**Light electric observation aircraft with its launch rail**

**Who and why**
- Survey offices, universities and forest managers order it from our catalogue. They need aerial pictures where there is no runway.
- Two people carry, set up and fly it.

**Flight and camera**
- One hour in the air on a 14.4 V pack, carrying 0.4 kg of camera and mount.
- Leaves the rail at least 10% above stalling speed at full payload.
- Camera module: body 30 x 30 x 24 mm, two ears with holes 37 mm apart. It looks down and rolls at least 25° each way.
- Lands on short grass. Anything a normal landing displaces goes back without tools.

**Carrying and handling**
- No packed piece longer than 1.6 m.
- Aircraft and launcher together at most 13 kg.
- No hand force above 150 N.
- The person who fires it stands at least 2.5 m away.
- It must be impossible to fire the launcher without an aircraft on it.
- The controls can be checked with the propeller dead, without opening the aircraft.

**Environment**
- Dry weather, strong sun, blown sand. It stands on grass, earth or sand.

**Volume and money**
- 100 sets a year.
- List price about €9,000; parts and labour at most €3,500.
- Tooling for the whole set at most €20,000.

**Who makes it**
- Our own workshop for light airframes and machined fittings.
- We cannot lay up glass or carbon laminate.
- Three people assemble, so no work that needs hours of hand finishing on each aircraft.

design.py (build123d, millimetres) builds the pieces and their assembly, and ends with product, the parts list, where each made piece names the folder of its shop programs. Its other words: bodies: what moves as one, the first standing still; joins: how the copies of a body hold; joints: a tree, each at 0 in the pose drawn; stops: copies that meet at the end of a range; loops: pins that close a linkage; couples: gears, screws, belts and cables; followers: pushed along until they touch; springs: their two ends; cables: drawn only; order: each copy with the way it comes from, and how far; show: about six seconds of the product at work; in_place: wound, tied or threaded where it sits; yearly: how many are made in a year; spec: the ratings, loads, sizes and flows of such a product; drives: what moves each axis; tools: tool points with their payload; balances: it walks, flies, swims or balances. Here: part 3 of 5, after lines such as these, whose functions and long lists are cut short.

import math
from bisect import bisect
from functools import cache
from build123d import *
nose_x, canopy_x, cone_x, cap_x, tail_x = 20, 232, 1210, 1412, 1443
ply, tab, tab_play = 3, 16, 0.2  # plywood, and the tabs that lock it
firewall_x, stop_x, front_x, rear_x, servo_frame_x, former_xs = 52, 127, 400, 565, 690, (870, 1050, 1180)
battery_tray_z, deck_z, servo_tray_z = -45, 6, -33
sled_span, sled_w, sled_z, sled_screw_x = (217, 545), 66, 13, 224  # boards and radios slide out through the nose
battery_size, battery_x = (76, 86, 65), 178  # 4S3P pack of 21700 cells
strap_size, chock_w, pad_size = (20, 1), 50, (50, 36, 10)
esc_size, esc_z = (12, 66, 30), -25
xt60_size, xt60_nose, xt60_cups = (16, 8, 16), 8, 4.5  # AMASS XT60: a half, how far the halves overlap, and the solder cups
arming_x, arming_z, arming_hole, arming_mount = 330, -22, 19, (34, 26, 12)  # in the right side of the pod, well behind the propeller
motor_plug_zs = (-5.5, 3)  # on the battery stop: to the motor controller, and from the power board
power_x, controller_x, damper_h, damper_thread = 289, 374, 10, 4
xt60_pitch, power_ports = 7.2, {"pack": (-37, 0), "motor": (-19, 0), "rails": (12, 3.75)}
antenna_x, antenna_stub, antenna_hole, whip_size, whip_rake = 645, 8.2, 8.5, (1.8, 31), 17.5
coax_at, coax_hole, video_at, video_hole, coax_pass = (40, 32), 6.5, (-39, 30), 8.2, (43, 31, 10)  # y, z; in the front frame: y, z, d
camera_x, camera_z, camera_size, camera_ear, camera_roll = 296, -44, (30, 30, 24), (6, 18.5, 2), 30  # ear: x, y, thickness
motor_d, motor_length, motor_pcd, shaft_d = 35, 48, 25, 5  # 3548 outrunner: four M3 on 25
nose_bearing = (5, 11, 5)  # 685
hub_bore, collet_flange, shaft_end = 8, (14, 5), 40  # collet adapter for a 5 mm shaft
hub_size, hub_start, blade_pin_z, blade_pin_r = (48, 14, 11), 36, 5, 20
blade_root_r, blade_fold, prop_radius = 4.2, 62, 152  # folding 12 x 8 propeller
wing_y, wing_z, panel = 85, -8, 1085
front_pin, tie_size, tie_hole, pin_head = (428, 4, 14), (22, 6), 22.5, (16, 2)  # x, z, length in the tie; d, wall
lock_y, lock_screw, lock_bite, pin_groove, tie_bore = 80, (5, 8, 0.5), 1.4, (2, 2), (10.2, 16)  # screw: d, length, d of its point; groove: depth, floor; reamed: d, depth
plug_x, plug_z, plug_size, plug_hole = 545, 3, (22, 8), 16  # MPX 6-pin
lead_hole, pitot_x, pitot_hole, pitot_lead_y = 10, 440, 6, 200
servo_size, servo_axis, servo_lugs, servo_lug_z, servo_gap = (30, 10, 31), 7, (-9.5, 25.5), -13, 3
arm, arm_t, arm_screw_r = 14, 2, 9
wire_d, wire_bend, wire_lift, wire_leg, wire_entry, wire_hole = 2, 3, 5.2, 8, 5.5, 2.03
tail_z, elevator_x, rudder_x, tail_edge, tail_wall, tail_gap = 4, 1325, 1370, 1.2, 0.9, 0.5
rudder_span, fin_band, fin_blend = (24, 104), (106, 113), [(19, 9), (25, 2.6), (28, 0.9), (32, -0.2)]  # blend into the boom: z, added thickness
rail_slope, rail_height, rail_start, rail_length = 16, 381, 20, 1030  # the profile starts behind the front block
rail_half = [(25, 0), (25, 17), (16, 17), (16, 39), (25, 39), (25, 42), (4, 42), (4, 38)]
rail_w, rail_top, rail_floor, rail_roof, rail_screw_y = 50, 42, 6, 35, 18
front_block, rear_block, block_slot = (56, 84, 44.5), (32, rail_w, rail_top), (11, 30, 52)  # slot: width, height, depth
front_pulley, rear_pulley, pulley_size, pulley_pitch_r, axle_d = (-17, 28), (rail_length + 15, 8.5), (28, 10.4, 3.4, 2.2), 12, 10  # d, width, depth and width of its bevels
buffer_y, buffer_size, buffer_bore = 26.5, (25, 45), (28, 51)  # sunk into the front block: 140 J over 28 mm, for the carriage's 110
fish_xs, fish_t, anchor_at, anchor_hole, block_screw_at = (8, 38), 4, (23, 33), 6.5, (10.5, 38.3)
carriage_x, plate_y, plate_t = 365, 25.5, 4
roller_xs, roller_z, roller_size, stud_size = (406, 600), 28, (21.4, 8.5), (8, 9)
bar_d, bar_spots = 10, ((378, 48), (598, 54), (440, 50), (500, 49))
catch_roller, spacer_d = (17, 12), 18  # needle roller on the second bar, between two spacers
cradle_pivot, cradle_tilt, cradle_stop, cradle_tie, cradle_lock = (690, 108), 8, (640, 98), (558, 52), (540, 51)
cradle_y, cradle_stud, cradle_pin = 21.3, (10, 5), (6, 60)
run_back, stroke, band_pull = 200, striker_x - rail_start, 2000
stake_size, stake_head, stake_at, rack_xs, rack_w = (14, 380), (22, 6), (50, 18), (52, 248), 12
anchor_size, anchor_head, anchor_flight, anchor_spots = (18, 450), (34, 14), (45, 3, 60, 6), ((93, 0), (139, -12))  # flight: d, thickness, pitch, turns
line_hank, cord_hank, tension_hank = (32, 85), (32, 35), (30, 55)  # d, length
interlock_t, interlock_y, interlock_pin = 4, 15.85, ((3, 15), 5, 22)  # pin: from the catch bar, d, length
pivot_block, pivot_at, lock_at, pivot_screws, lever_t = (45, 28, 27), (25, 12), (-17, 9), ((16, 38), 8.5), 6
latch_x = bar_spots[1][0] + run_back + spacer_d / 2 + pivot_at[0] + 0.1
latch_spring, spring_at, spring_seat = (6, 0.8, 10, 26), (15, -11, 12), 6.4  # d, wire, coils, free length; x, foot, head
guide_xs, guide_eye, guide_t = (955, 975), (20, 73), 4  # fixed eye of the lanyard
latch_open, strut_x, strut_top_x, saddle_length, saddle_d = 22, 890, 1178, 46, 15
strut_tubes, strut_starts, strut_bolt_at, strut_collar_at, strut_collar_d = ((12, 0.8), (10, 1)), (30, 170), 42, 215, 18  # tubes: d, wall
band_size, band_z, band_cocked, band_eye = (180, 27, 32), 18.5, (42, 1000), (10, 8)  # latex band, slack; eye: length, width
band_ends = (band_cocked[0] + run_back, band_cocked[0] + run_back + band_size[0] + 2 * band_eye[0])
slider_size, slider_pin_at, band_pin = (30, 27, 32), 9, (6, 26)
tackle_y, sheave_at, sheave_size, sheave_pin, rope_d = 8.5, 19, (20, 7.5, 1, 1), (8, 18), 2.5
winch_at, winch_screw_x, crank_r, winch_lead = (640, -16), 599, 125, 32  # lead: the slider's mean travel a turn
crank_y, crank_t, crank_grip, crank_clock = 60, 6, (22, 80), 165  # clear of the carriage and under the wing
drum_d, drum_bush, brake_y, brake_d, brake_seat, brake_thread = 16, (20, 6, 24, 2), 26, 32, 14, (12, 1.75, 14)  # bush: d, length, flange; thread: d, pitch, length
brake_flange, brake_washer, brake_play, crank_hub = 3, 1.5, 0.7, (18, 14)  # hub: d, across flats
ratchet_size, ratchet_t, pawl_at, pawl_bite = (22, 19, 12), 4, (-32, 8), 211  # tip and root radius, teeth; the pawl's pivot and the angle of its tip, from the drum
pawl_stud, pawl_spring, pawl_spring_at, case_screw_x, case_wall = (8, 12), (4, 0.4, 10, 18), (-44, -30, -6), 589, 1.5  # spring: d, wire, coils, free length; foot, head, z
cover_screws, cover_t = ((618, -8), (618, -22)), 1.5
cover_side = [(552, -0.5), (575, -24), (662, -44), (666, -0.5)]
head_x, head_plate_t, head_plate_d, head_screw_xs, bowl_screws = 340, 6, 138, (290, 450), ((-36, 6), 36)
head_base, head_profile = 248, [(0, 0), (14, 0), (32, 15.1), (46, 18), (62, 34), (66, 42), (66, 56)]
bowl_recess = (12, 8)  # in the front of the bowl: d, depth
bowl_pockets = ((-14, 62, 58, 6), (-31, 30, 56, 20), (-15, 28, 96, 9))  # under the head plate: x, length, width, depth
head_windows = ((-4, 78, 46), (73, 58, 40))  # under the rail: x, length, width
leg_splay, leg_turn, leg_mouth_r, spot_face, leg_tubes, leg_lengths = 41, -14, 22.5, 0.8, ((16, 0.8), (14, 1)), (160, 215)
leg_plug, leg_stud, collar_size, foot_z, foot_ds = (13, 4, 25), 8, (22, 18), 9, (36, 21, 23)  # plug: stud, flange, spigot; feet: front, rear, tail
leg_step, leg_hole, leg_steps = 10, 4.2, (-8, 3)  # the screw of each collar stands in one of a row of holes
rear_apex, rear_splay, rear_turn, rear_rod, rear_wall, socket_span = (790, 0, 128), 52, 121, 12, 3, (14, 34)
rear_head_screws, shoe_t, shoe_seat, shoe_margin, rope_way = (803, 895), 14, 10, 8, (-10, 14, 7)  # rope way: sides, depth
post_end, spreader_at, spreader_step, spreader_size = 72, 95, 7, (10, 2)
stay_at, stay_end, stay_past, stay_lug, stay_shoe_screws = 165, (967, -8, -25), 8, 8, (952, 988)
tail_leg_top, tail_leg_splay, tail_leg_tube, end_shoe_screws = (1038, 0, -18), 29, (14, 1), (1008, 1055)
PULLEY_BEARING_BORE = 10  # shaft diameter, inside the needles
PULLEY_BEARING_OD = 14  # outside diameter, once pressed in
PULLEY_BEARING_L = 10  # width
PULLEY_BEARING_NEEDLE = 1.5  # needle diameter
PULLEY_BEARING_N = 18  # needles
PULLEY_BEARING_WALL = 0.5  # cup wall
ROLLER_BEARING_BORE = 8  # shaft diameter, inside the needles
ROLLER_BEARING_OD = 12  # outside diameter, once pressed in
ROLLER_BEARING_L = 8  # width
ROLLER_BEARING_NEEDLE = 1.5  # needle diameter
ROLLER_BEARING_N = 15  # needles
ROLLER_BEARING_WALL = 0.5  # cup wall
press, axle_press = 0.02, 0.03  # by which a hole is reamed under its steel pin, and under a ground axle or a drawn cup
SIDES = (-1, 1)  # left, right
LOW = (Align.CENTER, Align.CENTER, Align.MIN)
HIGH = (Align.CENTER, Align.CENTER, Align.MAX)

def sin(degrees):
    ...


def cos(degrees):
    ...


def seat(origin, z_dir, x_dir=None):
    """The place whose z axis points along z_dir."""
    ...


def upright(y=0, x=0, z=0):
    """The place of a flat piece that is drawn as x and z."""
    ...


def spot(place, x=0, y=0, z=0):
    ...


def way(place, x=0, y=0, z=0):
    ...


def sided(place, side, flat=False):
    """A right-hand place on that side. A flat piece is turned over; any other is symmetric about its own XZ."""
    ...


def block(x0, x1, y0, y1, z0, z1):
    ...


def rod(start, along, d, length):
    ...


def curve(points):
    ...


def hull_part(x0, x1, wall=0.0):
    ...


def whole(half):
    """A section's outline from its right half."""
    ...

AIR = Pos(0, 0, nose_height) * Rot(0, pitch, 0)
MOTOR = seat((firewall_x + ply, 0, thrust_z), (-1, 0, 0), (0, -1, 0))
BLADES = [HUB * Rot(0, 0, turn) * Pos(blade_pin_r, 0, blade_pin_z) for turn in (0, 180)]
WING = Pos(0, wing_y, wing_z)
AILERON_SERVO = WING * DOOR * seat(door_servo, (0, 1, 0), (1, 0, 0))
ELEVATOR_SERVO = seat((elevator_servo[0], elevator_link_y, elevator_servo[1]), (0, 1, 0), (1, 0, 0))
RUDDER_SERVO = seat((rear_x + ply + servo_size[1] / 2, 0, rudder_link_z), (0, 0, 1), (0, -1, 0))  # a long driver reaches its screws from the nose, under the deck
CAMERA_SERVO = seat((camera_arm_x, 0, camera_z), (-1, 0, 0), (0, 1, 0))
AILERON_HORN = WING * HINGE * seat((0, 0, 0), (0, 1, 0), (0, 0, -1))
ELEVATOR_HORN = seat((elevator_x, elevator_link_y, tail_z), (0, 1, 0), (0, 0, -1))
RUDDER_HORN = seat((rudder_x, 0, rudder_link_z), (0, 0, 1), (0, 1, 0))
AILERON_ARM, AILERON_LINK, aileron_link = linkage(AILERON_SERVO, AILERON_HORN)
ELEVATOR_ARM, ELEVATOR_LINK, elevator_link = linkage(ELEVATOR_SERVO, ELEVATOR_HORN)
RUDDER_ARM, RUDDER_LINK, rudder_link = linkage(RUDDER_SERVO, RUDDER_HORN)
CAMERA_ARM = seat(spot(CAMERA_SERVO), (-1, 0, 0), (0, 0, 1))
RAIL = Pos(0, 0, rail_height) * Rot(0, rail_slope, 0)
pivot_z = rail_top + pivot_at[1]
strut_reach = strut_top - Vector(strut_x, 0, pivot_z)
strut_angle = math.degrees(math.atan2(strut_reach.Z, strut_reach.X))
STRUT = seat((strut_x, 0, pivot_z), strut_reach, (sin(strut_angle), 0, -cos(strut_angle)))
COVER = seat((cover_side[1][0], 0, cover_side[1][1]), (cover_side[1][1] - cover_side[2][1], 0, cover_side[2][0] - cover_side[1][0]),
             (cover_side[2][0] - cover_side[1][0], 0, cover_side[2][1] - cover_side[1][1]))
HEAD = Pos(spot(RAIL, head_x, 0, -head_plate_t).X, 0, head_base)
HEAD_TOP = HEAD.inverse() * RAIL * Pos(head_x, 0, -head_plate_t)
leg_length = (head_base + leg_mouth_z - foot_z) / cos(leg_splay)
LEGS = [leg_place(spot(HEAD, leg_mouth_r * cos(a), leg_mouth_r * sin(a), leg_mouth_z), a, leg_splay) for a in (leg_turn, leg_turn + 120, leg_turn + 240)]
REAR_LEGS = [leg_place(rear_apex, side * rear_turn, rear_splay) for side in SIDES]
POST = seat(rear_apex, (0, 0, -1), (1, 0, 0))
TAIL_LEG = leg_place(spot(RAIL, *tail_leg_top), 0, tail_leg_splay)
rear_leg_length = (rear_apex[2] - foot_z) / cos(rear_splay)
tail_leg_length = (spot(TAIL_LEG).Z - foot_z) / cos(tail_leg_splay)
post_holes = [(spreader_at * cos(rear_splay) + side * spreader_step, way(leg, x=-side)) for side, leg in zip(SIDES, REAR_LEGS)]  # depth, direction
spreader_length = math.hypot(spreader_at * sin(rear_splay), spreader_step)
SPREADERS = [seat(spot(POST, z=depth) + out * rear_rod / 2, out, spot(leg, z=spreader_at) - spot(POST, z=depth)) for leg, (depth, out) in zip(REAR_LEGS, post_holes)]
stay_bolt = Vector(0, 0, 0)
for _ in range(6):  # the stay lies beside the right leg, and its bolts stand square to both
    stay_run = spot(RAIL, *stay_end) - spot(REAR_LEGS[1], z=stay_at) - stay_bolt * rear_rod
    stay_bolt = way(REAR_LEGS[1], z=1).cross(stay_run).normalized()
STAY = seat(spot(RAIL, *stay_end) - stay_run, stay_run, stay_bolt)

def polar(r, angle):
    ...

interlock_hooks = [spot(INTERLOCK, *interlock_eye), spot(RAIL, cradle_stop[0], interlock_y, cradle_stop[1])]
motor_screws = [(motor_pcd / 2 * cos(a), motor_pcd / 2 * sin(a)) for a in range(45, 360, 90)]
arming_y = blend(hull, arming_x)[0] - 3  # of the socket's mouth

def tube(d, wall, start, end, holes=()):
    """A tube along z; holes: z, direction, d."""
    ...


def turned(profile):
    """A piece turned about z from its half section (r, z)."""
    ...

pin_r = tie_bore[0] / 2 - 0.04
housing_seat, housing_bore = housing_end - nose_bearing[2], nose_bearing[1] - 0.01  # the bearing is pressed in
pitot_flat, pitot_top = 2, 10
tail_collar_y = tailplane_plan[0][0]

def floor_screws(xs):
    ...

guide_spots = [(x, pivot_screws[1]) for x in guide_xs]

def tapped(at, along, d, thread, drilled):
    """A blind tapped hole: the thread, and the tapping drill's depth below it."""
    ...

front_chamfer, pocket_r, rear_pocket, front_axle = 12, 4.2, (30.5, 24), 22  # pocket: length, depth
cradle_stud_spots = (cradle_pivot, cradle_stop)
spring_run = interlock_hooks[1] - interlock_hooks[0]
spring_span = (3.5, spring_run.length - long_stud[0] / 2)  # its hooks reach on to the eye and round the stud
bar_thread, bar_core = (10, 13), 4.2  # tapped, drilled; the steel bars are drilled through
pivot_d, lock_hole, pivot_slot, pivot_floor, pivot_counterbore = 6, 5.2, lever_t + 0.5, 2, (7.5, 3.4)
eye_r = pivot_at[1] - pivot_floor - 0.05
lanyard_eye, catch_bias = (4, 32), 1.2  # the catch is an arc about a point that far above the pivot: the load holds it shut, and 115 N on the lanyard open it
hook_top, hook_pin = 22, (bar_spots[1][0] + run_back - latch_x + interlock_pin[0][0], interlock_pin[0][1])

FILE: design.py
def make_latch_hook():
    bar, throat, tooth = bar_spots[1][0] + run_back - latch_x, catch_roller[0] / 2 + 0.8, -6
    catch = lambda z: (-math.sqrt((throat - bar) ** 2 - (z - catch_bias) ** 2), z)
    heel, (sx, _, sz), seat_r = Vector(0, -eye_r).rotate(Axis.Z, latch_open), spring_at, spring_seat / 2 + 0.1
    with BuildPart() as hook:  # its flats stop it on the block's floor, shut and open
        with BuildSketch():
            with BuildLine():
                ThreePointArc(catch(tooth), catch(catch_bias), catch(throat))
                Polyline(catch(throat), (bar + throat + 0.3, throat), (bar + throat + 0.3, -5), (-20, -eye_r), (0, -eye_r), heel, heel + Vector(5, 0).rotate(Axis.Z, latch_open), (7, 7),
                         (sx - 5, sz - 1.5), (sx - seat_r, sz - 1.5), (sx - seat_r, sz), (sx + seat_r, sz), (sx + seat_r, sz - 1.5), (sx + 6, sz - 1.5), (sx + 6, sz + 5), (10, 22),
                         (lanyard_eye[0] + 5, lanyard_eye[1]), (lanyard_eye[0] - 5, lanyard_eye[1]), (-8, hook_top), (bar - 8, hook_top), (bar - 26, 11), (bar - 26, 8), (bar - 11, tooth), catch(tooth))
            make_face()
            Circle(eye_r)
            with Locations(lanyard_eye):
                Circle(5.5)
            Circle(pivot_d / 2 + 0.05, mode=Mode.SUBTRACT)
            with Locations(lock_at, lanyard_eye):
                Circle(lock_hole / 2, mode=Mode.SUBTRACT)
            with Locations(hook_pin):
                Circle((interlock_pin[1] - press) / 2, mode=Mode.SUBTRACT)
        extrude(amount=lever_t / 2, both=True)
    return hook.part


def make_latch_spring():
    return tube(*latch_spring[:2], 0, spring_at[2] - spring_at[1])


def make_lanyard_guide():
    (start, end), (y, z) = guide_xs, guide_eye
    with BuildPart() as guide:  # in the rail's coordinates
        add(block(start - 5, end + 5, rail_half[-1][0], rail_w / 2, rail_top, rail_top + guide_t))
        with BuildSketch(Plane.YZ.offset((start + end) / 2)):
            SlotCenterPoint((y, (rail_top + 6 + z) / 2), (y, z), 12)
            with Locations((y, z)):
                Circle(3, mode=Mode.SUBTRACT)
        extrude(amount=5, both=True)
        add([rod((x, y, rail_top), (0, 0, 1), 4.5, guide_t) for x, y in guide_spots], mode=Mode.SUBTRACT)
    return guide.part


def make_strut_eye():
    start, half = strut_starts[0], strut_tubes[0][0] / 2
    with BuildPart() as eye:  # its flats stop it on the block's floor, raised and folded
        with BuildSketch():
            Circle(eye_r)
            Polygon((-22, -eye_r), (0, -eye_r), (0, eye_r), (-12, 15), (-19, 15), (-23.5, 7), (-23.5, -6), align=None)
            with Locations(Rot(0, 0, strut_angle)):
                Polygon((0, -eye_r), (16, -eye_r), (start, -half), (start, -4.1), (start + 22, -4.1), (start + 22, 4.1), (start, 4.1), (start, half), (0, eye_r), align=None)
                with Locations((strut_bolt_at, 0)):
                    Circle(1.6, mode=Mode.SUBTRACT)
            Circle(pivot_d / 2 + 0.05, mode=Mode.SUBTRACT)
            with Locations(lock_at, Vector(lock_at).rotate(Axis.Z, strut_angle)):  # it is pinned both raised and folded
                Circle(lock_hole / 2, mode=Mode.SUBTRACT)
        extrude(amount=lever_t / 2, both=True)
    return eye.part


# Tubes of strut and stand: d, wall, start, end, cross holes. What is bolted across has a thick wall
clamp_at = leg_plug[1] + leg_lengths[0] - collar_size[1] / 2
saddle_bolt_at = strut_reach.length - saddle_length + 8
TUBES = {
    "strut tube": (*strut_tubes[0], strut_starts[0], strut_collar_at + collar_size[1] / 2, [(strut_bolt_at, (0, 1, 0), 3.2), (strut_collar_at, (1, 0, 0), 3.5)]),
    "strut extension": (*strut_tubes[1], strut_starts[1], strut_reach.length - 6, [(saddle_bolt_at, (1, 0, 0), 3.2)]),
    "upper leg": (*leg_tubes[0], leg_plug[1], leg_plug[1] + leg_lengths[0], [(clamp_at, (1, 0, 0), 4.5)]),
    "lower leg": (*leg_tubes[1], leg_length - leg_lengths[1], leg_length, []),
    "left rear leg": (rear_rod, rear_wall, socket_span[0], rear_leg_length, [(spreader_at, (1, 0, 0), 4.2)]),
    "right rear leg": (rear_rod, rear_wall, socket_span[0], rear_leg_length,
                       [(spreader_at, (1, 0, 0), 4.2), (stay_at, way(REAR_LEGS[1].inverse(), *stay_bolt), 4.2)]),
    "centre post": (rear_rod, rear_wall, socket_span[0], post_end, [(depth, way(POST.inverse(), *out), 4.2) for depth, out in post_holes]),
    "stay": (rear_rod, rear_wall, -stay_past, stay_run.length + stay_past, [(z, (1, 0, 0), 4.2) for z in (0, stay_run.length)]),
    "tail leg": (*tail_leg_tube, 0, tail_leg_length, []),
}


def make_strut_tube():
    return tube(*TUBES["strut tube"])


def make_strut_extension():
    return tube(*TUBES["strut extension"])


def make_upper_leg():
    return tube(*TUBES["upper leg"])


leg_hole_zs = [clamp_at - k * leg_step for k in range(leg_steps[0], leg_steps[1] + 1)]


def make_lower_leg():
    with BuildPart() as leg:
        add(tube(*TUBES["lower leg"]))
        add([rod((0, 0, z), (1, 0, 0), leg_hole, leg_tubes[1][0]) for z in leg_hole_zs], mode=Mode.SUBTRACT)
    return leg.part


def make_left_rear_leg():
    return tube(*TUBES["left rear leg"])


def make_right_rear_leg():
    return tube(*TUBES["right rear leg"])


def make_centre_post():
    return tube(*TUBES["centre post"])


def make_stay():
    return tube(*TUBES["stay"])


def make_tail_leg():
    return tube(*TUBES["tail leg"])


collar_play = 0.1  # for the glue


def clamp_collar(d, tube_d, screw):
    with BuildPart() as collar:
        Cylinder(d / 2, collar_size[1])
        chamfer(collar.edges().filter_by(GeomType.CIRCLE), 1)
        Hole((tube_d + collar_play) / 2)
        add(rod((0, 0, 0), (1, 0, 0), screw, d), mode=Mode.SUBTRACT)
    return collar.part


def make_strut_collar():
    return clamp_collar(strut_collar_d, strut_tubes[0][0], 3)


def make_leg_collar():
    return clamp_collar(collar_size[0], leg_tubes[0][0], 4)


def make_boom_saddle():
    strut = AIR.inverse() * RAIL * STRUT
    top, down = spot(strut, z=strut_reach.length), way(strut, z=-1)
    with BuildPart() as saddle:  # in the aircraft's coordinates
        with BuildSketch(Plane.XY.offset(top.Z - 3)), Locations((top.X, 0)):
            RectangleRounded(22, 26, 5)
        extrude(amount=16)
        add(rod(top, down, saddle_d, saddle_length))
        add(rod(spot(strut, -saddle_d, 0, saddle_bolt_at), way(strut, x=1), 3.2, 2 * saddle_d), mode=Mode.SUBTRACT)
        add(hull_part(top.X - 60, top.X + 30, -0.1), mode=Mode.SUBTRACT)
        add(rod(top + down * 6, down, strut_tubes[1][0] + 0.2, 50), mode=Mode.SUBTRACT)
    return saddle.part


# ---- Winch: the housing in the rail's coordinates, what turns with z along the rail's y, and flat pieces as x and z from the drum
winch_half, winch_foot, winch_span, winch_depth = rail_w / 2 - cover_t, 14, (583, 658), 31
winch_side = [(winch_span[0], 0), (winch_span[0], -winch_foot), (609, -winch_foot), (613, -27), (winch_at[0] - 8, -winch_depth), (winch_span[1], -winch_depth), (winch_span[1], 0)]
drum_half, rope_notch = winch_half - drum_bush[1], (28, 9)  # notch: width, depth
winch_pockets = [(winch_at[0] - 0.5, 31, 2 * drum_half), (609, 44, 22)]  # x, length, width
pawl_pivot = Vector(winch_at) + Vector(pawl_at)
side_threads = [*((x, -1, z, 4) for x, z in cover_screws), (case_screw_x, 1, pawl_pivot.Y, 4), (pawl_pivot.X, 1, pawl_pivot.Y, 5)]  # x, side, z, d


def winch_outline():
    with BuildSketch() as outline:
        Polygon(*winch_side, align=None)
        fillet(outline.vertices().sort_by_distance(winch_side[2])[0], 7.5)
    return outline.sketch.face()


def make_winch_housing():
    with BuildPart() as housing:
        with BuildSketch(Plane.XZ):
            add(winch_outline())
            with Locations(winch_at):
                Circle(drum_bush[0] / 2, mode=Mode.SUBTRACT)
        extrude(amount=winch_half, both=True)
        with BuildSketch():
            for x, long, wide in winch_pockets:
                with Locations((x, 0)):
                    RectangleRounded(long, wide, pocket_r)
            with Locations(*floor_screws([winch_screw_x])):
                Circle(2.75)
        extrude(amount=-winch_depth, mode=Mode.SUBTRACT)
        add(block(winch_at[0] + 10, winch_span[1], -rope_notch[0] / 2, rope_notch[0] / 2, -rope_notch[1], 0), mode=Mode.SUBTRACT)
        add([rod((x, side * winch_half, z), (0, -side, 0), d, winch_half - winch_pockets[1][2] / 2 + 2) for x, side, z, d in side_threads], mode=Mode.SUBTRACT)
    return housing.part


bush_bore, bush_r = drum_d + 0.2, drum_bush[0] / 2 + 0.025  # pressed in
bush_profile = [(bush_r - 0.4, 0), (bush_r, 0.4), (bush_r, drum_bush[1]), (drum_bush[2] / 2, drum_bush[1]), (drum_bush[2] / 2, drum_bush[1] + drum_bush[3])]


def make_drum_bush():
    return turned([(bush_bore / 2, 0), *bush_profile, (bush_bore / 2, bush_profile[-1][1])])


ratchet_y = brake_y + brake_flange + brake_washer
hub_y, hub_end = ratchet_y + ratchet_t + brake_washer, crank_y + crank_t
drum_ends, drum_bore, drum_pilot, rope_hole = (0.5 - winch_half, hub_end + brake_play), (12, 44), 9.7, (-12, 3, 7)  # rope hole: place, d, d for the knot
thread_relief = (4.7, 2.65)  # radius, width
drum_left = [(drum_d / 2 - 0.5, drum_ends[0]), (drum_d / 2, drum_ends[0] + 0.5), (drum_d / 2, brake_y), (brake_d / 2, brake_y)]
drum_right = [(drum_pilot / 2 - 0.5, drum_ends[1]), (drum_pilot / 2, drum_ends[1] - 0.5), (drum_pilot / 2, hub_y + brake_thread[2]), (brake_thread[0] / 2, hub_y + brake_thread[2] - 1),
              (brake_thread[0] / 2, hub_y - 0.5), (brake_seat / 2, hub_y - 0.5), (brake_seat / 2, brake_y + brake_flange), (brake_d / 2, brake_y + brake_flange)]


def make_winch_drum():
    relief_end = hub_y - 0.5 + thread_relief[1]
    with BuildPart() as drum:
        add(turned([(0, drum_ends[0]), *drum_left, *drum_right[::-1], (0, drum_ends[1])]))
        add(tube(brake_seat, brake_seat / 2 - thread_relief[0], hub_y - 0.5, relief_end), mode=Mode.SUBTRACT)
        add(rod((0, 0, drum_ends[0]), (0, 0, 1), *drum_bore), mode=Mode.SUBTRACT)
        add([rod((0, 0, rope_hole[0]), (side, 0, 0), d, drum_d) for side, d in zip(SIDES, rope_hole[1:])], mode=Mode.SUBTRACT)
        add(tapped((0, 0, drum_ends[1]), (0, 0, -1), 5, *bar_thread), mode=Mode.SUBTRACT)
    return drum.part


def make_brake_washer():
    return tube(brake_d, (brake_d - brake_seat - 0.4) / 2, 0, brake_washer)


def make_ratchet_wheel():
    tip, root, teeth = ratchet_size
    with BuildPart() as wheel:
        with BuildSketch():
            Polygon(*(polar(r, pawl_bite + 360 * k / teeth) for k in range(teeth) for r in (root, tip)), align=None)
            Circle((brake_seat + 0.1) / 2, mode=Mode.SUBTRACT)
        extrude(amount=ratchet_t / 2, both=True)
    return wheel.part


def make_pawl():
    (px, pz), (_, sx, sz), seat_r, (tip, root, teeth) = pawl_at, pawl_spring_at, pawl_spring[0] / 2 + 0.2, ratchet_size
    with BuildPart() as pawl:  # its pivot lies outside the tooth's tangent, so that the load draws it in
        with BuildSketch():
            Polygon(polar(root, pawl_bite - 0.1), polar(tip + 1.5, pawl_bite - 360 / teeth), (px + 6, pz), (px - 4, pz), (sx - 1.5, sz + seat_r + 1.5), (sx - 1.5, sz + seat_r), (sx, sz + seat_r),
                    (sx, sz - seat_r), (sx - 1.5, sz - seat_r), (sx - 1.5, sz - seat_r - 2), polar(tip + 2.5, pawl_bite - 0.1), align=None)
            with Locations(pawl_at):
                Circle(pawl_stud[0] / 2 + 3)
                Circle((pawl_stud[0] + 0.1) / 2, mode=Mode.SUBTRACT)
        extrude(amount=ratchet_t / 2, both=True)
    return pawl.part


case_y = (rail_w / 2, hub_y + brake_flange + 1 + case_wall)
pawl_stud_profile = [(pawl_stud[0] / 2 - 0.4, case_y[1]), (pawl_stud[0] / 2, case_y[1] - 0.4), (pawl_stud[0] / 2, ratchet_y - 0.2), (pawl_stud[1] / 2, ratchet_y - 0.2), (pawl_stud[1] / 2, case_y[0])]


def make_pawl_stud():
    return turned([(2.6, case_y[1]), *pawl_stud_profile, (2.6, case_y[0])])


def make_pawl_spring():
    return tube(*pawl_spring[:2], 0, pawl_spring_at[1] - pawl_spring_at[0])


def make_ratchet_case():
    (px, pz), (foot, _, sz), r, screw, high = pawl_at, pawl_spring_at, ratchet_size[0] + 1, case_screw_x - winch_at[0], case_y[1] - case_y[0]
    with BuildPart() as case:  # keeps fingers and sand out of the brake, and the drum in its bushes; from the side of the cover, along the rail's y
        with BuildSketch(Plane.XZ):
            Circle(r + case_wall)
            Polygon((screw - 5, pz + 5), (px - 6, pz + 9.5), (0, pz + 9.5), (0, -17), (px, -17), (foot - 3, sz - 5), (screw - 5, pz - 3), align=None)
        extrude(amount=-high)
        with BuildSketch(Plane.XZ):
            Circle(r)
            Polygon((px - 8, pz + 3), (px - 5, pz + 8), (0, pz + 8), (0, -15.5), (px + 0.5, -15.5), (px - 8, sz - 4), align=None)
        extrude(amount=case_wall - high, mode=Mode.SUBTRACT)
        add(rod((px, high, pz), (0, -1, 0), pawl_stud[1], case_y[1] - ratchet_y - ratchet_t - 0.3))
        add(block(foot, px, 0, ratchet_y + ratchet_t + 0.3 - case_y[0], sz - pawl_spring[0] / 2 - 0.4, sz + pawl_spring[0] / 2 + 0.4) & block(foot, px, ratchet_y - 0.3 - case_y[0], high, -20, 20), mode=Mode.SUBTRACT)
        add([rod((x, 0, z), (0, 1, 0), d, high) for x, z, d in ((0, 0, crank_hub[0] + 1), (px, pz, pawl_stud[0] + 0.3), (screw, pz, 4.5))], mode=Mode.SUBTRACT)
    return case.part


hub_thread = (brake_thread[2] + 4, hub_end - hub_y)  # tapped, drilled through for the drum's pilot
hub_profile = [(crank_hub[0] / 2, hub_end), (crank_hub[0] / 2, hub_y + brake_flange), (brake_d / 2, hub_y + brake_flange), (brake_d / 2, hub_y)]


def make_crank_hub():
    with BuildPart() as hub:
        add(turned([(0, hub_end), *hub_profile, (0, hub_y)]))
        add([block(-brake_d, brake_d, side * crank_hub[1] / 2, side * brake_d, crank_y, hub_end) for side in SIDES], mode=Mode.SUBTRACT)
        add(tapped((0, 0, hub_y), (0, 0, 1), brake_thread[0], *hub_thread), mode=Mode.SUBTRACT)
    return hub.part


def make_winch_crank():
    with BuildPart() as crank:
        with BuildSketch():
            Circle(14)
            Polygon((0, -10), (crank_r, -6), (crank_r, 6), (0, 10), align=None)
            with Locations((crank_r, 0)):
                Circle(9)
                Circle(4, mode=Mode.SUBTRACT)
            with BuildSketch(mode=Mode.SUBTRACT):
                Circle(crank_hub[0] / 2 + 0.1)
                Rectangle(brake_d, crank_hub[1] + 0.2, mode=Mode.INTERSECT)
        extrude(amount=crank_t)
    return crank.part


# ---- Winch cover
cover_points = [Vector(p.X, p.Z) for p in (spot(COVER.inverse(), x, 0, z) for x, z in cover_side)]
cover_bend_r = 2.5 * cover_t  # outside
cover_flaps = [(cover_points[a] - cover_points[b]).normalized() for a, b in ((0, 1), (3, 2))]
cover_flap_lengths = [(cover_points[0] - cover_points[1]).length - 2, (cover_points[3] - cover_points[2]).length - rope_notch[1]]
cover_angles = [math.degrees(math.acos(side * run.X)) for side, run in zip(SIDES, cover_flaps)]
cover_setbacks = [cover_bend_r * sin(a / 2) / cos(a / 2) for a in cover_angles]
cover_flat = (cover_setbacks[0], cover_points[2].X - cover_setbacks[1])


def cover_cheek(side):
    """A side of the cover above its bend, as x and z."""
    with BuildSketch() as cheek_face:
        Polygon(*cover_points, align=None)
        with Locations((0, cover_bend_r)):
            Rectangle(300, 20, align=(Align.CENTER, Align.MAX), mode=Mode.SUBTRACT)
        for at, d in ((spot(COVER.inverse(), x, 0, z), d) for x, hand, z, d in side_threads if hand == side):
            with Locations((at.X, at.Z)):
                Circle(d / 2 + 0.25, mode=Mode.SUBTRACT)
        if side > 0:  # for the drum's bush
            shaft, up = spot(COVER.inverse(), winch_at[0], 0, winch_at[1]), way(COVER.inverse(), z=15)
            SlotCenterPoint((shaft.X + up.X, shaft.Z + up.Z), (shaft.X, shaft.Z), drum_bush[2] + 1, mode=Mode.SUBTRACT)
    return cheek_face.sketch.face()


def make_winch_cover():
    half, r, t = rail_w / 2, cover_bend_r, cover_t
    with BuildPart() as cover:
        add(block(*cover_flat, r - half, half - r, 0, t))
        for side, x, angle, run, length, setback in zip(SIDES, cover_flat, cover_angles, cover_flaps, cover_flap_lengths, cover_setbacks):
            edge = Face(Wire.make_polygon([(x, y, z) for y, z in whole([(half - r, 0), (half - r, t)])]))
            bend = Axis((x, 0, r), (0, -side, 0))
            revolve(edge, bend, angle)
            extrude(edge.rotate(bend, angle), length - setback, dir=(run.X, 0, run.Y))
        for side in SIDES:
            y = side * (half - r)
            edge = Face(Wire.make_polygon([(cover_flat[0], y, 0), (cover_flat[1], y, 0), (cover_flat[1], y, t), (cover_flat[0], y, t)]))
            revolve(edge, Axis((0, y, r), (side, 0, 0)), 90)
            extrude(upright(side * half) * cover_cheek(side), t, dir=(0, -side, 0))
    return cover.part


# ---- Stands
bowl_holes = [(x, side * bowl_screws[1]) for x in bowl_screws[0] for side in SIDES]
head_plate_holes = floor_screws([x - head_x for x in head_screw_xs])
countersink_d = 11.3  # for M5 to ISO 10642


def make_head_plate():
    tongue_length = head_screw_xs[1] - head_x + 12
    with BuildPart() as plate:
        with BuildSketch():
            Circle(head_plate_d / 2)
            RectangleRounded(tongue_length, rail_w, 8, align=(Align.MIN, Align.CENTER))
            for x, long, wide in head_windows:
                with Locations((x, 0)):
                    RectangleRounded(long, wide, 8, mode=Mode.SUBTRACT)
        extrude(amount=head_plate_t)
        with Locations([(x, y, head_plate_t) for x, y in bowl_holes]):
            CounterSinkHole(2.75, countersink_d / 2, counter_sink_angle=90)
        with Locations([seat((x, y, 0), (0, 0, -1)) for x, y in head_plate_holes]):
            CounterSinkHole(2.75, countersink_d / 2, counter_sink_angle=90)
    return plate.part


bowl_thread, leg_thread = (11.5, 13), (leg_plug[0] + 1, leg_plug[0] + 3.5)  # tapped, drilled
leg_mouths = [HEAD.inverse() * leg for leg in LEGS]
RECESS = seat((-head_profile[4][0], 0, head_profile[4][1]), (-1, 0, 0), (0, 1, 0))


def make_tripod_head():
    with BuildPart() as head:
        add(turned([*head_profile, (0, head_profile[-1][1])]))
        split(bisect_by=Plane(HEAD_TOP), keep=Keep.BOTTOM)
        for x, long, wide, deep in bowl_pockets:
            with BuildSketch(Plane(HEAD_TOP)), Locations((x, 0)):
                RectangleRounded(long, wide, 12)
            extrude(amount=-deep, mode=Mode.SUBTRACT)
        for x, y in bowl_holes:
            add(tapped(spot(HEAD_TOP, x, y), way(HEAD_TOP, z=-1), 5, *bowl_thread), mode=Mode.SUBTRACT)
        for mouth in leg_mouths:
            add(rod(spot(mouth), way(mouth, z=1), leg_tubes[0][0] + 2, 10), mode=Mode.SUBTRACT)
            add(tapped(spot(mouth), way(mouth, z=-1), leg_stud, *leg_thread), mode=Mode.SUBTRACT)
        add(rod(spot(RECESS, z=-bowl_recess[1]), way(RECESS, z=1), bowl_recess[0], 20), mode=Mode.SUBTRACT)
    return head.part


plug_r, plug_relief = leg_tubes[0][0] / 2 - leg_tubes[0][1] - 0.05, (3.1, 2)  # relief: radius, width
plug_profile = [(0, -leg_plug[0]), (leg_stud / 2 - 0.8, -leg_plug[0]), (leg_stud / 2, 0.8 - leg_plug[0]), (leg_stud / 2, -plug_relief[1]),
                (plug_relief[0], -plug_relief[1]), (plug_relief[0], 0), (leg_tubes[0][0] / 2, 0), (leg_tubes[0][0] / 2, leg_plug[1]), (plug_r, leg_plug[1]),
                (plug_r, sum(leg_plug[1:]) - 0.5), (plug_r - 0.5, sum(leg_plug[1:])), (0, sum(leg_plug[1:]))]


def make_leg_plug():
    return turned(plug_profile)


def foot(d, tube_d, splay):
    up = (-sin(splay), 0, cos(splay))
    with BuildPart() as part:
        add(turned([(0, 0), (d / 2 - 1, 0), (d / 2, 1), (d / 2, 4), (d / 2 - 2, 8), (tube_d / 2 + 2, 13), (0, 13)]))
        add(rod((0, 0, foot_z), up, tube_d + 4, 13))
        add(rod((0, 0, foot_z), up, tube_d + 0.2, 20), mode=Mode.SUBTRACT)
    return part.part


def make_front_foot():
    return foot(foot_ds[0], leg_tubes[1][0], leg_splay)


def make_rear_foot():
    return foot(foot_ds[1], rear_rod, rear_splay)


def make_tail_foot():
    return foot(foot_ds[2], tail_leg_tube[0], tail_leg_splay)


def shoe(screw_xs, bosses, bores):
    """A fitting under the rail, with a way for the winch's rope."""
    with BuildPart() as part:
        with BuildSketch(), Locations((sum(screw_xs) / 2, 0)):
            RectangleRounded(screw_xs[1] - screw_xs[0] + 2 * shoe_margin - 2, rail_w - 2, 5)
        extrude(amount=-shoe_t)
        add(bosses)
        add(bores, mode=Mode.SUBTRACT)
        add(block(0, rail_length + rear_block[0] - 2, *rope_way[:2], -rope_way[2], 0), mode=Mode.SUBTRACT)
        for x, y in floor_screws(screw_xs):
            add([rod((x, y, 0), (0, 0, -1), 5.5, shoe_t), rod((x, y, -shoe_seat), (0, 0, -1), 9.5, 40)], mode=Mode.SUBTRACT)
    return part.part


def along(place, d, start, end):
    """A round about a leg, in the rail's coordinates."""
    place = RAIL.inverse() * place
    return rod(spot(place, z=start), way(place, z=1), d, end - start)


def make_rear_head():
    end, apex = rear_head_screws[1] + shoe_margin - 1, spot(RAIL.inverse(), *rear_apex)
    keel = Solid.extrude(Face(Wire.make_polygon([(x, -22, z) for x, z in ((end - 36, -2), (end, -2), (end, -34), (end - 32, -34))])), (0, 44, 0))
    sockets = [along(leg, rear_rod + 7, 0, socket_span[1]) for leg in (*REAR_LEGS, POST)]
    return shoe(rear_head_screws, [keel, rod((apex.X, 0, -2), (0, 0, -1), 30, 30), *sockets],
                [along(leg, rear_rod + 0.2, socket_span[0], socket_span[1] + 5) for leg in (*REAR_LEGS, POST)])


stay_side = 1 if way(STAY, x=1).Z > 0 else -1  # the shoe's lug lies on the stay's upper side
STAY_TOP = STAY * seat((0, 0, stay_run.length), (stay_side, 0, 0))


def make_stay_shoe():
    face, back = rear_rod / 2, rear_rod / 2 + stay_lug
    lug = RAIL.inverse() * STAY_TOP
    web = Solid.extrude(Face(Wire.make_circle(9, Plane(spot(lug, z=face), z_dir=way(lug, z=1)))), way(lug, z=stay_lug))
    return shoe(stay_shoe_screws, [web, rod(spot(lug, z=face + stay_lug / 2), (0, 0, 1), 14, -2 - spot(lug, z=face + stay_lug / 2).Z)],
                [along(STAY_TOP, 4.4, -face, back), along(STAY_TOP, 22, -face - 8, face), along(STAY_TOP, 14, back, back + 40),
                 along(STAY, rear_rod + 0.02, stay_run.length - 60, stay_run.length + stay_past + 1)])


def make_end_shoe():
    return shoe(end_shoe_screws, [along(TAIL_LEG, tail_leg_tube[0] + 8, -8, 16)], [along(TAIL_LEG, tail_leg_tube[0] + 0.2, 0, 20)])


def make_spreader():
    with BuildPart() as spreader:
        with BuildSketch():
            SlotCenterPoint((spreader_length / 2, 0), (spreader_length, 0), spreader_size[0])
            with Locations((0, 0), (spreader_length, 0)):
                Circle(2.1, mode=Mode.SUBTRACT)
        extrude(amount=spreader_size[1])
    return spreader.part


# ---- Standard parts
HEADS = {"ISO4762": {2: (3.8, 2), 3: (5.5, 3), 4: (7, 4), 5: (8.5, 5)}, "ISO7380": {3: (5.7, 1.65), 4: (7.6, 2.2), 5: (9.5, 2.75)},
         "ISO7045": {2: (4, 1.6), 3: (5.6, 2.4)}, "TAPPING": {2.2: (4.2, 1.83)}, "ISO10642": {5: (11.2, 3.1)}}  # across, high
NUTS = {3: (5.5, 2.4, 4), 4: (7, 3.2, 5)}  # across flats, height of the hexagon and of the whole
thumb_length = 6


@cache
def make_standard(name):
    """A standard part from its designation, such as ISO4762 M4x25."""
    kind, sizes = name.split()
    d, length = (*map(float, sizes.lstrip("M").split("x")), 0)[:2]
    r, lead = d / 2, d / 10
    with BuildPart() as part:
        if kind in HEADS:
            across, high = HEADS[kind][d]
            tip = [(0, -length), (0.2, -length), (r, 0.8 * d - length)] if kind == "TAPPING" else [(0, -length), (r - lead, -length), (r, lead - length)]
            head = {"ISO10642": [(r, -high), (across / 2, 0), (0, 0)],
                    "ISO4762": [(r, 0), (across / 2, 0), (across / 2, high - lead), (across / 2 - lead, high), (0, high)]}
            add(turned(tip + head.get(kind, [(r, 0), (across / 2, 0), (across / 2, 0.3 * high), (0.4 * across, 0.7 * high), (0.26 * across, high), (0, high)])))
            with BuildSketch(Plane.XY.offset(0 if kind == "ISO10642" else high)):
                RegularPolygon(0.33 * d, 6, major_radius=False)
            extrude(amount=-0.55 * high, mode=Mode.SUBTRACT)
        elif kind == "ISO10511":
            with BuildSketch():
                RegularPolygon(NUTS[d][0] / 2, 6, major_radius=False)
            extrude(amount=NUTS[d][1])
            Cylinder(0.45 * NUTS[d][0], NUTS[d][2], align=LOW)
            Hole(r)
        elif kind == "ISO2338":
            add(turned([(0, 0), (r - lead, 0), (r, lead), (r, length - lead), (r - lead, length), (0, length)]))
        else:
            Cylinder(r, length, align=LOW)
    return part.part


def make_wing_lock():
    d, length, point = lock_screw
    with BuildPart() as screw:
        add(turned([(0, -length), (point / 2, -length), (d / 2, (d - point) / 2 - length), (d / 2, 0), (0, 0)]))
        with BuildSketch():
            RegularPolygon(d / 4, 6, major_radius=False)
        extrude(amount=-3, mode=Mode.SUBTRACT)
    return screw.part


def make_thumb_screw():
    return turned([(0, -thumb_length), (1.2, -thumb_length), (1.5, 0.3 - thumb_length), (1.5, 0), (3, 0), (3, 5), (6, 5), (6, 7.5), (0, 7.5)])


def detent_pin(d, grip):
    r, tip = d / 2, -grip - 6
    with BuildPart() as pin:
        add(turned([(0, tip), (r - 0.7, tip), (r, tip + 0.7), (r, 0), (r + 1.5, 0), (r + 1.5, 2), (r, 2), (r, 10), (0, 10)]))
        with Locations(upright(z=17.5)):
            Torus(10.25, 0.75)
    return pin.part


def make_detent_pin():
    return detent_pin(5, 30)


def make_cradle_pin():
    return detent_pin(*cradle_pin)


def make_catch_roller():
    return tube(catch_roller[0], (catch_roller[0] - bar_d - 0.04) / 2, -catch_roller[1] / 2, catch_roller[1] / 2)


def make_pulley_bearing_cup():
    with BuildPart() as cup:
        Cylinder(PULLEY_BEARING_OD / 2, PULLEY_BEARING_L)
        fillet(cup.edges().filter_by(GeomType.CIRCLE), 0.8 * PULLEY_BEARING_WALL)  # drawn and rolled over
        Cylinder(PULLEY_BEARING_OD / 2 - PULLEY_BEARING_WALL, PULLEY_BEARING_L - 2 * PULLEY_BEARING_WALL, mode=Mode.SUBTRACT)
        Cylinder(PULLEY_BEARING_BORE / 2 + 0.2 * PULLEY_BEARING_NEEDLE, PULLEY_BEARING_L, mode=Mode.SUBTRACT)  # the lips keep the cage in
    return Pos(0, 0, PULLEY_BEARING_L / 2) * cup.part


def make_pulley_bearing_needles():
    middle, room = (PULLEY_BEARING_BORE + PULLEY_BEARING_NEEDLE) / 2, PULLEY_BEARING_L - 2 * PULLEY_BEARING_WALL
    with BuildPart() as needles:
        Cylinder(middle + 0.25 * PULLEY_BEARING_NEEDLE, room - 0.2)  # the cage
        Cylinder(middle - 0.2 * PULLEY_BEARING_NEEDLE, room, mode=Mode.SUBTRACT)
        with PolarLocations(middle, PULLEY_BEARING_N):
            Cylinder(PULLEY_BEARING_NEEDLE / 2 - 0.01, room - 0.4 * PULLEY_BEARING_NEEDLE - 0.6)
    return Pos(0, 0, PULLEY_BEARING_L / 2) * needles.part


def make_roller_bearing_cup():
    with BuildPart() as cup:
        Cylinder(ROLLER_BEARING_OD / 2, ROLLER_BEARING_L)
        fillet(cup.edges().filter_by(GeomType.CIRCLE), 0.8 * ROLLER_BEARING_WALL)  # drawn and rolled over
        Cylinder(ROLLER_BEARING_OD / 2 - ROLLER_BEARING_WALL, ROLLER_BEARING_L - 2 * ROLLER_BEARING_WALL, mode=Mode.SUBTRACT)
        Cylinder(ROLLER_BEARING_BORE / 2 + 0.2 * ROLLER_BEARING_NEEDLE, ROLLER_BEARING_L, mode=Mode.SUBTRACT)  # the lips keep the cage in
    return Pos(0, 0, ROLLER_BEARING_L / 2) * cup.part


def make_roller_bearing_needles():
    middle, room = (ROLLER_BEARING_BORE + ROLLER_BEARING_NEEDLE) / 2, ROLLER_BEARING_L - 2 * ROLLER_BEARING_WALL
    with BuildPart() as needles:
        Cylinder(middle + 0.25 * ROLLER_BEARING_NEEDLE, room - 0.2)  # the cage
        Cylinder(middle - 0.2 * ROLLER_BEARING_NEEDLE, room, mode=Mode.SUBTRACT)
        with PolarLocations(middle, ROLLER_BEARING_N):
            Cylinder(ROLLER_BEARING_NEEDLE / 2 - 0.01, room - 0.4 * ROLLER_BEARING_NEEDLE - 0.6)
    return Pos(0, 0, ROLLER_BEARING_L / 2) * needles.part


def make_screw_anchor():
    (d, length), (head_d, head), (flight_d, thick, lead, turns) = anchor_size, anchor_head, anchor_flight
    start = head + rack_w / 2 + rack_xs[1] - rack_xs[0] - 2.5 * lead  # the rack's clip lies between two turns
    with BuildPart() as anchor:
        with BuildSketch():
            RegularPolygon(12, 6, major_radius=False)
        extrude(amount=head - 3)
        add(turned([(0, head - 3), (head_d / 2, head - 3), (head_d / 2, head), (d / 2, head), (d / 2, length - 20), (1, length), (0, length)]))
        with BuildLine():
            turn = Helix(lead, lead / 2, d / 2, center=(0, 0, start))
        with BuildSketch(Plane.XZ), Locations((d / 2 - 1, start)):
            Rectangle((flight_d - d) / 2 + 1, thick, align=(Align.MIN, Align.CENTER))
        half_turn = sweep(path=turn, is_frenet=True, mode=Mode.PRIVATE)
        add([Pos(0, 0, k * lead / 2) * Rot(0, 0, 180 * k) * half_turn for k in range(2 * turns)])
    return anchor.part


def make_ground_stake():
    r, length = stake_size[0] / 2, stake_size[1]
    return turned([(0, 0), (stake_head[0] / 2, 0), (stake_head[0] / 2, stake_head[1]), (r, stake_head[1]), (r, length - 30), (1, length), (0, length)])


def hank(d, length):
    return tube(d, (d - stake_size[0]) / 2, 0, length)


def make_anchor_line():
    return hank(*line_hank)


def make_pull_cord():
    return hank(*cord_hank)


def make_tension_line():
    return hank(*tension_hank)


def make_bearing_inner_ring():
    return tube(6.9, 0.95, 0, nose_bearing[2])


def make_bearing_outer_ring():
    return tube(nose_bearing[1], 2, 0, nose_bearing[2])


def make_damper():
    top = damper_h - damper_thread
    return turned([(1.5, 0), (4, 0), (4, damper_h), (1.5, damper_h), (1.5, top), (0, top), (0, damper_thread), (1.5, damper_thread)])


def make_buffer():
    return tube(buffer_size[0], 0, 0, buffer_size[1])


def make_link_keeper():
    return tube(5, 1.54, -1.8, -0.2)  # grips the wire


# ---- Bought units
motor_base, collet_end = 9, hub_start + hub_size[2] - 0.2

def make_motor_stator():
    with BuildPart() as stator:
        add(turned([(shaft_d / 2 + 0.05, 0), (motor_d / 2, 0), (motor_d / 2, -motor_base), (14, -motor_base), (14, 6 - motor_length), (shaft_d / 2 + 0.05, 6 - motor_length)]))
        with Locations(*motor_screws):
            Hole(1.5, 6)
    return stator.part


def make_motor_rotor():
    with BuildPart() as rotor:
        add(turned([(0, shaft_end), (shaft_d / 2, shaft_end), (shaft_d / 2, 5.9 - motor_length), (14.4, 5.9 - motor_length), (14.4, -motor_base - 0.5),
                    (motor_d / 2, -motor_base - 0.5), (motor_d / 2, 4 - motor_length), (13, -motor_length), (0, -motor_length)]))
    return rotor.part


def make_prop_collet():
    start, seat_r = hub_start - collet_flange[1], hub_bore / 2 - 0.02  # the spinner's screw draws the collet into its cone and clamps the hub
    return turned([(shaft_d / 2, start), (collet_flange[0] / 2, start), (collet_flange[0] / 2, hub_start), (seat_r, hub_start), (seat_r, collet_end), (1.5, collet_end),
                   (1.5, shaft_end + 0.5), (shaft_d / 2, shaft_end + 0.5)])


blade_rows = [(8, 7.5, 5, 5), (22, 15, 3.6, 37), (45, 22, 2.6, 26), (75, 23, 2, 19), (105, 18, 1.5, 14.5), (prop_radius - blade_pin_r, 7, 0.8, 12)]  # from the pin, chord, thickness, pitch


def make_propeller_blade():
    r, heel = blade_root_r, Vector(-sin(blade_fold), cos(blade_fold))
    with BuildPart() as blade:  # its back and its heel are the stops in the hub
        with BuildSketch(Plane.XZ):
            Circle(r)
            Polygon((0, -r), (11, -2), (11, 2), (6, r), (0, r), heel * r, heel * r + heel.rotate(Axis.Z, 90) * 4, align=None)
            Circle(1.55, mode=Mode.SUBTRACT)
        extrude(amount=4, both=True)
        add(Solid.make_loft([Pos(at, 0, 0) * Rot(twist, 0, 0) * Wire([curve([(0, -chord / 2, 0), (0, 0, side * t / 2), (0, chord / 2, 0)]) for side in SIDES])
                             for at, chord, t, twist in blade_rows]))
    return blade.part


def box_unit(long, wide, high, corner):
    with BuildPart() as unit:
        with BuildSketch():
            RectangleRounded(long, wide, corner)
        extrude(amount=high)
    return unit.part


def make_battery():
    return box_unit(*battery_size, 6)


def make_battery_strap():
    half, top = battery_size[1] / 2, battery_size[2]
    with BuildPart() as strap:  # round tray and pack, and over the pack's plug
        with BuildSketch(Plane.YZ):
            loop = Polygon(*whole([(half, -ply), (half, top), (xt60_size[0] / 2, top + xt60_size[1])]), align=None)
            offset(amount=strap_size[1])
            add(loop, mode=Mode.SUBTRACT)
        extrude(amount=strap_size[0] / 2, both=True)
    return strap.part


def make_motor_controller():
    return box_unit(*esc_size, 3)


def xt60_half(side):
    """The socket lies below its mouth at the origin, and the plug's nose reaches into it."""
    wide, thick, long = xt60_size
    back = -long if side < 0 else long - xt60_nose
    with BuildPart() as half:
        add(block(-wide / 2, wide / 2, -thick / 2, thick / 2, 0, back))
        add(block(1 - wide / 2, wide / 2 - 1, 1 - thick / 2, thick / 2 - 1, 0, -xt60_nose), mode=Mode.SUBTRACT if side < 0 else Mode.ADD)
        add([rod((pole * xt60_pitch / 2, 0, back), (0, 0, side), 4.5, xt60_cups) for pole in SIDES])
    return half.part


def make_xt60_socket():
    return xt60_half(-1)


def make_xt60_plug():
    return xt60_half(1)


def make_arming_plug():
    with BuildPart() as plug:
        add(make_xt60_plug())
        with Locations(upright(z=xt60_size[2] - xt60_nose + xt60_cups + 2)):  # the bridge
            Torus(xt60_pitch / 2 + 1, 1.75)
    return plug.part


def panel_socket(d, flange, nose):
    """Its flange lies on the frame's rear face, at the origin."""
    return turned([(0, -8), (d / 4, -8), (d / 4, -2), (flange / 2, -2), (flange / 2, 0), (d / 2, 0), (d / 2, ply + nose), (0, ply + nose)])


def angle_plug(d, nose):
    """Its lead leaves toward -x."""
    with BuildPart() as plug:
        add(turned([(d / 2, ply + 1), (d / 2 + 1.3, ply + 1), (d / 2 + 1.3, ply + nose + 1), (3, ply + nose + 1), (3, ply + nose + 7), (0, ply + nose + 7), (0, ply + nose), (d / 2, ply + nose)]))
        add(rod((0, 0, ply + nose + 4), (-1, 0, 0), 4, 8))
    return plug.part


sma_size, video_size = (6.35, 9.2, 7), (8, 11, 7)  # d, flange, nose


def make_antenna_socket():
    return panel_socket(*sma_size)


def make_antenna_plug():
    return angle_plug(*sma_size[::2])


def video_key(play=0.0):
    return block(video_size[0] / 2 - 0.7 - play, video_size[0] / 2 + 0.5, -0.6 - play, 0.6 + play, ply + 1, ply + video_size[2])


def make_video_socket():
    with BuildPart() as socket:
        add(panel_socket(*video_size))
        add(video_key(0.05), mode=Mode.SUBTRACT)
    return socket.part


def make_video_plug():
    with BuildPart() as plug:
        add(angle_plug(*video_size[::2]))
        add(video_key())
    return plug.part


def make_antenna():
    return tube(whip_size[0], 0, 0, whip_size[1])


gnss_size, modem_size = (40, 40, 11), (54, 34, 12)


def make_satellite_receiver():
    return box_unit(*gnss_size, 6)


def make_radio_modem():
    return box_unit(*modem_size, 2)


def make_camera():
    with BuildPart() as camera:
        Box(*camera_size)
        Cylinder(8, camera_size[2], align=HIGH)
        with BuildSketch(Plane.XY.offset(camera_size[2] / 2)), Locations((camera_ear[0], 0)):
            SlotCenterToCenter(2 * camera_ear[1], 6, rotation=90)
            with Locations([(0, side * camera_ear[1]) for side in SIDES]):
                Circle(1.2, mode=Mode.SUBTRACT)
        extrude(amount=-camera_ear[2])
    return camera.part


def make_servo_case():
    long, thick, high = servo_size
    with BuildPart() as case:
        add(block(-servo_axis, long - servo_axis, -thick / 2, thick / 2, -servo_gap - high, -servo_gap))
        add(block(servo_lugs[0] - 2.5, servo_lugs[1] + 2.5, -thick / 2, thick / 2, servo_lug_z - 3, servo_lug_z + 3))
        add([rod((x, -thick / 2, servo_lug_z), (0, 1, 0), 2, thick) for x in servo_lugs], mode=Mode.SUBTRACT)
        add(rod((0, 0, 0), (0, 0, -1), 5.1, 9.05), mode=Mode.SUBTRACT)
    return case.part


def make_servo_output():
    with BuildPart() as output:
        with BuildSketch():
            SlotCenterPoint((arm / 2, 0), (arm, 0), 7)
            with Locations((arm, 0)):
                Circle(wire_hole / 2, mode=Mode.SUBTRACT)
            with Locations((arm_screw_r, 0)):
                Circle(1.2, mode=Mode.SUBTRACT)
        extrude(amount=arm_t)
        Cylinder(2.5, 9, align=HIGH)
    return output.part


def make_wing_plug():
    with BuildPart() as plug:
        add([block(-plug_size[0] / 2, plug_size[0] / 2, 0, 10, -plug_size[1] / 2, plug_size[1] / 2), block(-9, 9, -6, 0, -2, 2)])
    return plug.part


def make_wing_socket():
    with BuildPart() as socket:
        Box(plug_size[0], 27, plug_size[1])
        add([block(-12, 12, -0.2, 14, -5, 5), block(-9.1, 9.1, -6.2, 0, -2.1, 2.1)], mode=Mode.SUBTRACT)
    return socket.part


def make_pitot_probe():
    with BuildPart() as probe:
        add([rod((0, 0, pitot_top), (0, 0, -1), pitot_hole - 0.2, pitot_top + 18), rod((0, 0, -15), (-1, 0, 0), 4, 60)])
        add([rod((-60, 0, -15), (1, 0, 0), 1.5, 10), block(-3, 3, -3, -pitot_flat, -0.4, pitot_top)], mode=Mode.SUBTRACT)  # the flat lies on a rib
    return probe.part


def make_latex_band():
    length = band_ends[1] - band_ends[0]
    with BuildPart() as band:  # slack, with a webbing eye at each end
        with BuildSketch(Plane.XY.offset(band_eye[0])):
            RectangleRounded(band_size[2], band_size[1], 3)
        extrude(amount=band_size[0])
        with BuildSketch(Plane.XZ), Locations((0, length / 2)):
            SlotCenterToCenter(length, 14, rotation=90)
            with Locations((0, -length / 2), (0, length / 2)):
                Circle(band_pin[0] / 2 + 0.05, mode=Mode.SUBTRACT)
        extrude(amount=band_eye[1] / 2, both=True)
    return band.part


def make_crank_handle():
    r, long = crank_grip[0] / 2, crank_grip[1]
    return turned([(0, -crank_t), (3.4, -crank_t), (4, 0.6 - crank_t), (4, 0), (7, 0), (7, 6), (r - 2, 8), (r, long - 20), (r - 3, long), (0, long)])  # its sleeve turns on the stud


end_washer = (15, 5.3, 1.2)


def make_drum_washer():
    return tube(end_washer[0], (end_washer[0] - end_washer[1]) / 2, 0, end_washer[2])


# ---- Where the copies stand; of a pair, the left one is the first
def station(x):
    return AIR * seat((x, 0, 0), (1, 0, 0), (0, 1, 0))


def pair(place, flat=False, within=AIR):
    return [within * sided(place, side, flat) for side in SIDES]


def ribs(y, t=ply):
    return pair(WING * upright(y + t / 2), True)


def across(x, y, z):
    return seat((x, y, z), (0, 1, 0), (1, 0, 0))


def below(x, y, z):
    return seat((x, y, z), (0, 0, -1), (1, 0, 0))


def bolt(place, start, end):
    """Places of a screw and its nut that clamp from start to end along z."""
    return place * Pos(0, 0, end), place * below(0, 0, start)


AXES = ("left aileron", "right aileron", "elevator", "rudder", "camera")
SERVOS = [*pair(AILERON_SERVO), AIR * ELEVATOR_SERVO, AIR * RUDDER_SERVO, AIR * CAMERA_SERVO]
ARMS = [*pair(AILERON_ARM), AIR * ELEVATOR_ARM, AIR * RUDDER_ARM, AIR * CAMERA_ARM]
HORNS = [*pair(AILERON_HORN), AIR * ELEVATOR_HORN, AIR * RUDDER_HORN]
LINKS = [*pair(AILERON_LINK), AIR * ELEVATOR_LINK, AIR * RUDDER_LINK]
RODS = [place * seat((0, 0, wire_lift), (1, 0, 0)) for place in LINKS[2:]]
ROD_ENDS = [end for place, length in zip(LINKS[2:], (elevator_link, rudder_link)) for end in (place, place * Pos(length, 0, 0) * Rot(0, 0, 180))]
JOURNALS = [*pair(seat((elevator_x, tail_collar_y + tail_gap, tail_z), (0, -1, 0), (0, 0, -1))), AIR * seat((rudder_x, 0, rudder_span[0]), (0, 0, -1), (0, 1, 0))]
KEEPERS = [place for lever, horn in zip(ARMS, HORNS) for place in (lever * Pos(arm, 0, 0), horn * Pos(arm, 0, 0))]
PIVOTS = [RAIL * Pos(x, 0, pivot_z) for x in (latch_x, strut_x)]
PULLEYS = [RAIL * across(x, y, z) for (x, z), y in zip((front_pulley, rear_pulley), (0, tackle_y))]
STUDS = [RAIL * seat((x, side * plate_y, roller_z), (0, -side, 0)) for x in roller_xs for side in SIDES]
ROLLERS = [stud * Pos(0, 0, stud_size[1] - roller_size[1] / 2) for stud in STUDS]
PULLEY_BEARINGS = [pulley * Pos(0, 0, -PULLEY_BEARING_L / 2) for pulley in PULLEYS]
ROLLER_BEARINGS = [roller * Pos(0, 0, -ROLLER_BEARING_L / 2) for roller in ROLLERS]
SLIDERS = [RAIL * Pos(x, 0, band_z) for x in band_ends]
SHEAVE = SLIDERS[1] * Pos(sheave_at, 0, 0)
LOCKS = [pivot * across(lock_at[0], pivot_block[1] / 2, lock_at[1]) * Rot(0, 0, 90) for pivot in PIVOTS]
CRADLE_LOCK = RAIL * across(cradle_lock[0], plate_y + plate_t, cradle_lock[1]) * Rot(0, 0, 90)
CRADLE_STUDS = [RAIL * seat((x, side * plate_y, z), (0, -side, 0)) for x, z in cradle_stud_spots for side in SIDES]
CATCH = RAIL * across(bar_spots[1][0], 0, bar_spots[1][1])
SPRING = PIVOTS[0] * Pos(spring_at[0], 0, spring_at[1])
STAKE = RAIL * seat((rack_xs[0] - rack_w / 2 - stake_head[1], *stake_at), (1, 0, 0))
ANCHORS = [RAIL * seat((rack_xs[0] - rack_w / 2 - anchor_head[1], *at), (1, 0, 0), (0, 0, -1)) for at in anchor_spots]
HANKS = [STAKE * Pos(0, 0, stake_head[1] + x - rack_xs[0] + rack_w + 2) for x in rack_xs]
UNDER_LEGS = [leg * Rot(0, 0, -90) for leg in LEGS]  # x points to the leg's underside, where its screw sits
LEG_SCREWS = [leg * seat((collar_size[0] / 2, 0, clamp_at), (1, 0, 0)) for leg in UNDER_LEGS]
CRANK = RAIL * seat((winch_at[0], 0, winch_at[1]), (0, 1, 0), (cos(crank_clock), 0, sin(crank_clock)))
RATCHET = RAIL * upright(ratchet_y + ratchet_t / 2, *winch_at)
PAWL = RAIL * across(pawl_pivot.X, 0, pawl_pivot.Y)
PAWL_SPRING = RATCHET * seat((pawl_spring_at[0], pawl_spring_at[2], 0), (1, 0, 0))
INTERLOCK_SPRING = seat(interlock_hooks[0] + spring_run.normalized() * spring_span[0], spring_run)
BATTERY = AIR * Pos(battery_x, 0, battery_tray_z + ply)
PACK = BATTERY * seat((-xt60_nose / 2, 0, battery_size[2] + xt60_size[1] / 2), (-1, 0, 0), (0, 1, 0))
MOTOR_PLUGS = [AIR * seat((stop_x - xt60_size[0] / 2, -xt60_nose / 2, z), (0, -1, 0), (1, 0, 0)) for z in motor_plug_zs]
ARMING = AIR * across(arming_x, arming_y, arming_z)
COUPLERS = [AIR * seat((canopy_x + ply, *at), (-1, 0, 0), out) for at, out in ((coax_at, (0, 1, 0)), (video_at, (0, -1, 0)))]
WING_LOCKS = pair(below(front_pin[0], lock_y, wing_z + front_pin[1] - pin_r + lock_bite - lock_screw[1]))
BOARDS = [AIR * Pos(x, 0, sled_z + ply + high) for x, high in ((power_x, 0), (controller_x, damper_h))]
CAMERA = AIR * Pos(camera_x, 0, camera_z)
BEARING = AIR * MOTOR * Pos(0, 0, housing_seat)
FOLDED = [AIR * blade * Rot(0, blade_fold, 0) for blade in BLADES]
UNDER_HEAD = RAIL * Pos(head_x, 0, -head_plate_t)
STRUT_CLAMP = RAIL * STRUT * seat((strut_tubes[1][0] / 2 + thumb_length, 0, strut_collar_at), (1, 0, 0))
spreader_bolts = [bolt(place * Pos(x, 0, 0), -rear_rod, spreader_size[1]) for place in SPREADERS for x in (0, spreader_length)]
stay_bolts = [bolt(STAY * seat((0, 0, 0), (1, 0, 0)), -1.5 * rear_rod, rear_rod / 2), bolt(STAY_TOP * Rot(180, 0, 0), -rear_rod / 2 - stay_lug, rear_rod / 2)]
strut_bolt = bolt(RAIL * STRUT * across(0, 0, strut_bolt_at), -strut_tubes[0][0] / 2, strut_tubes[0][0] / 2)
saddle_bolt = bolt(RAIL * STRUT * seat((0, 0, saddle_bolt_at), (-1, 0, 0)), -saddle_d / 2, saddle_d / 2)


def servo_screws(servos, t, faces):
    return [servo * seat((x, face * (servo_size[1] / 2 + t), servo_lug_z), (0, face, 0)) for servo, face in zip(servos, faces) for x in servo_lugs]


STANDARD = {
    "Fish plate screw": ("ISO7380 M5x10", [RAIL * below(x, y, -fish_t) for x, y in floor_screws(fish_xs)]),
    "Head plate screw": ("ISO10642 M5x12", [UNDER_HEAD * below(x, y, 0) for x, y in head_plate_holes]),
    "Head screw": ("ISO10642 M5x16", [UNDER_HEAD * Pos(x, y, head_plate_t) for x, y in bowl_holes]),
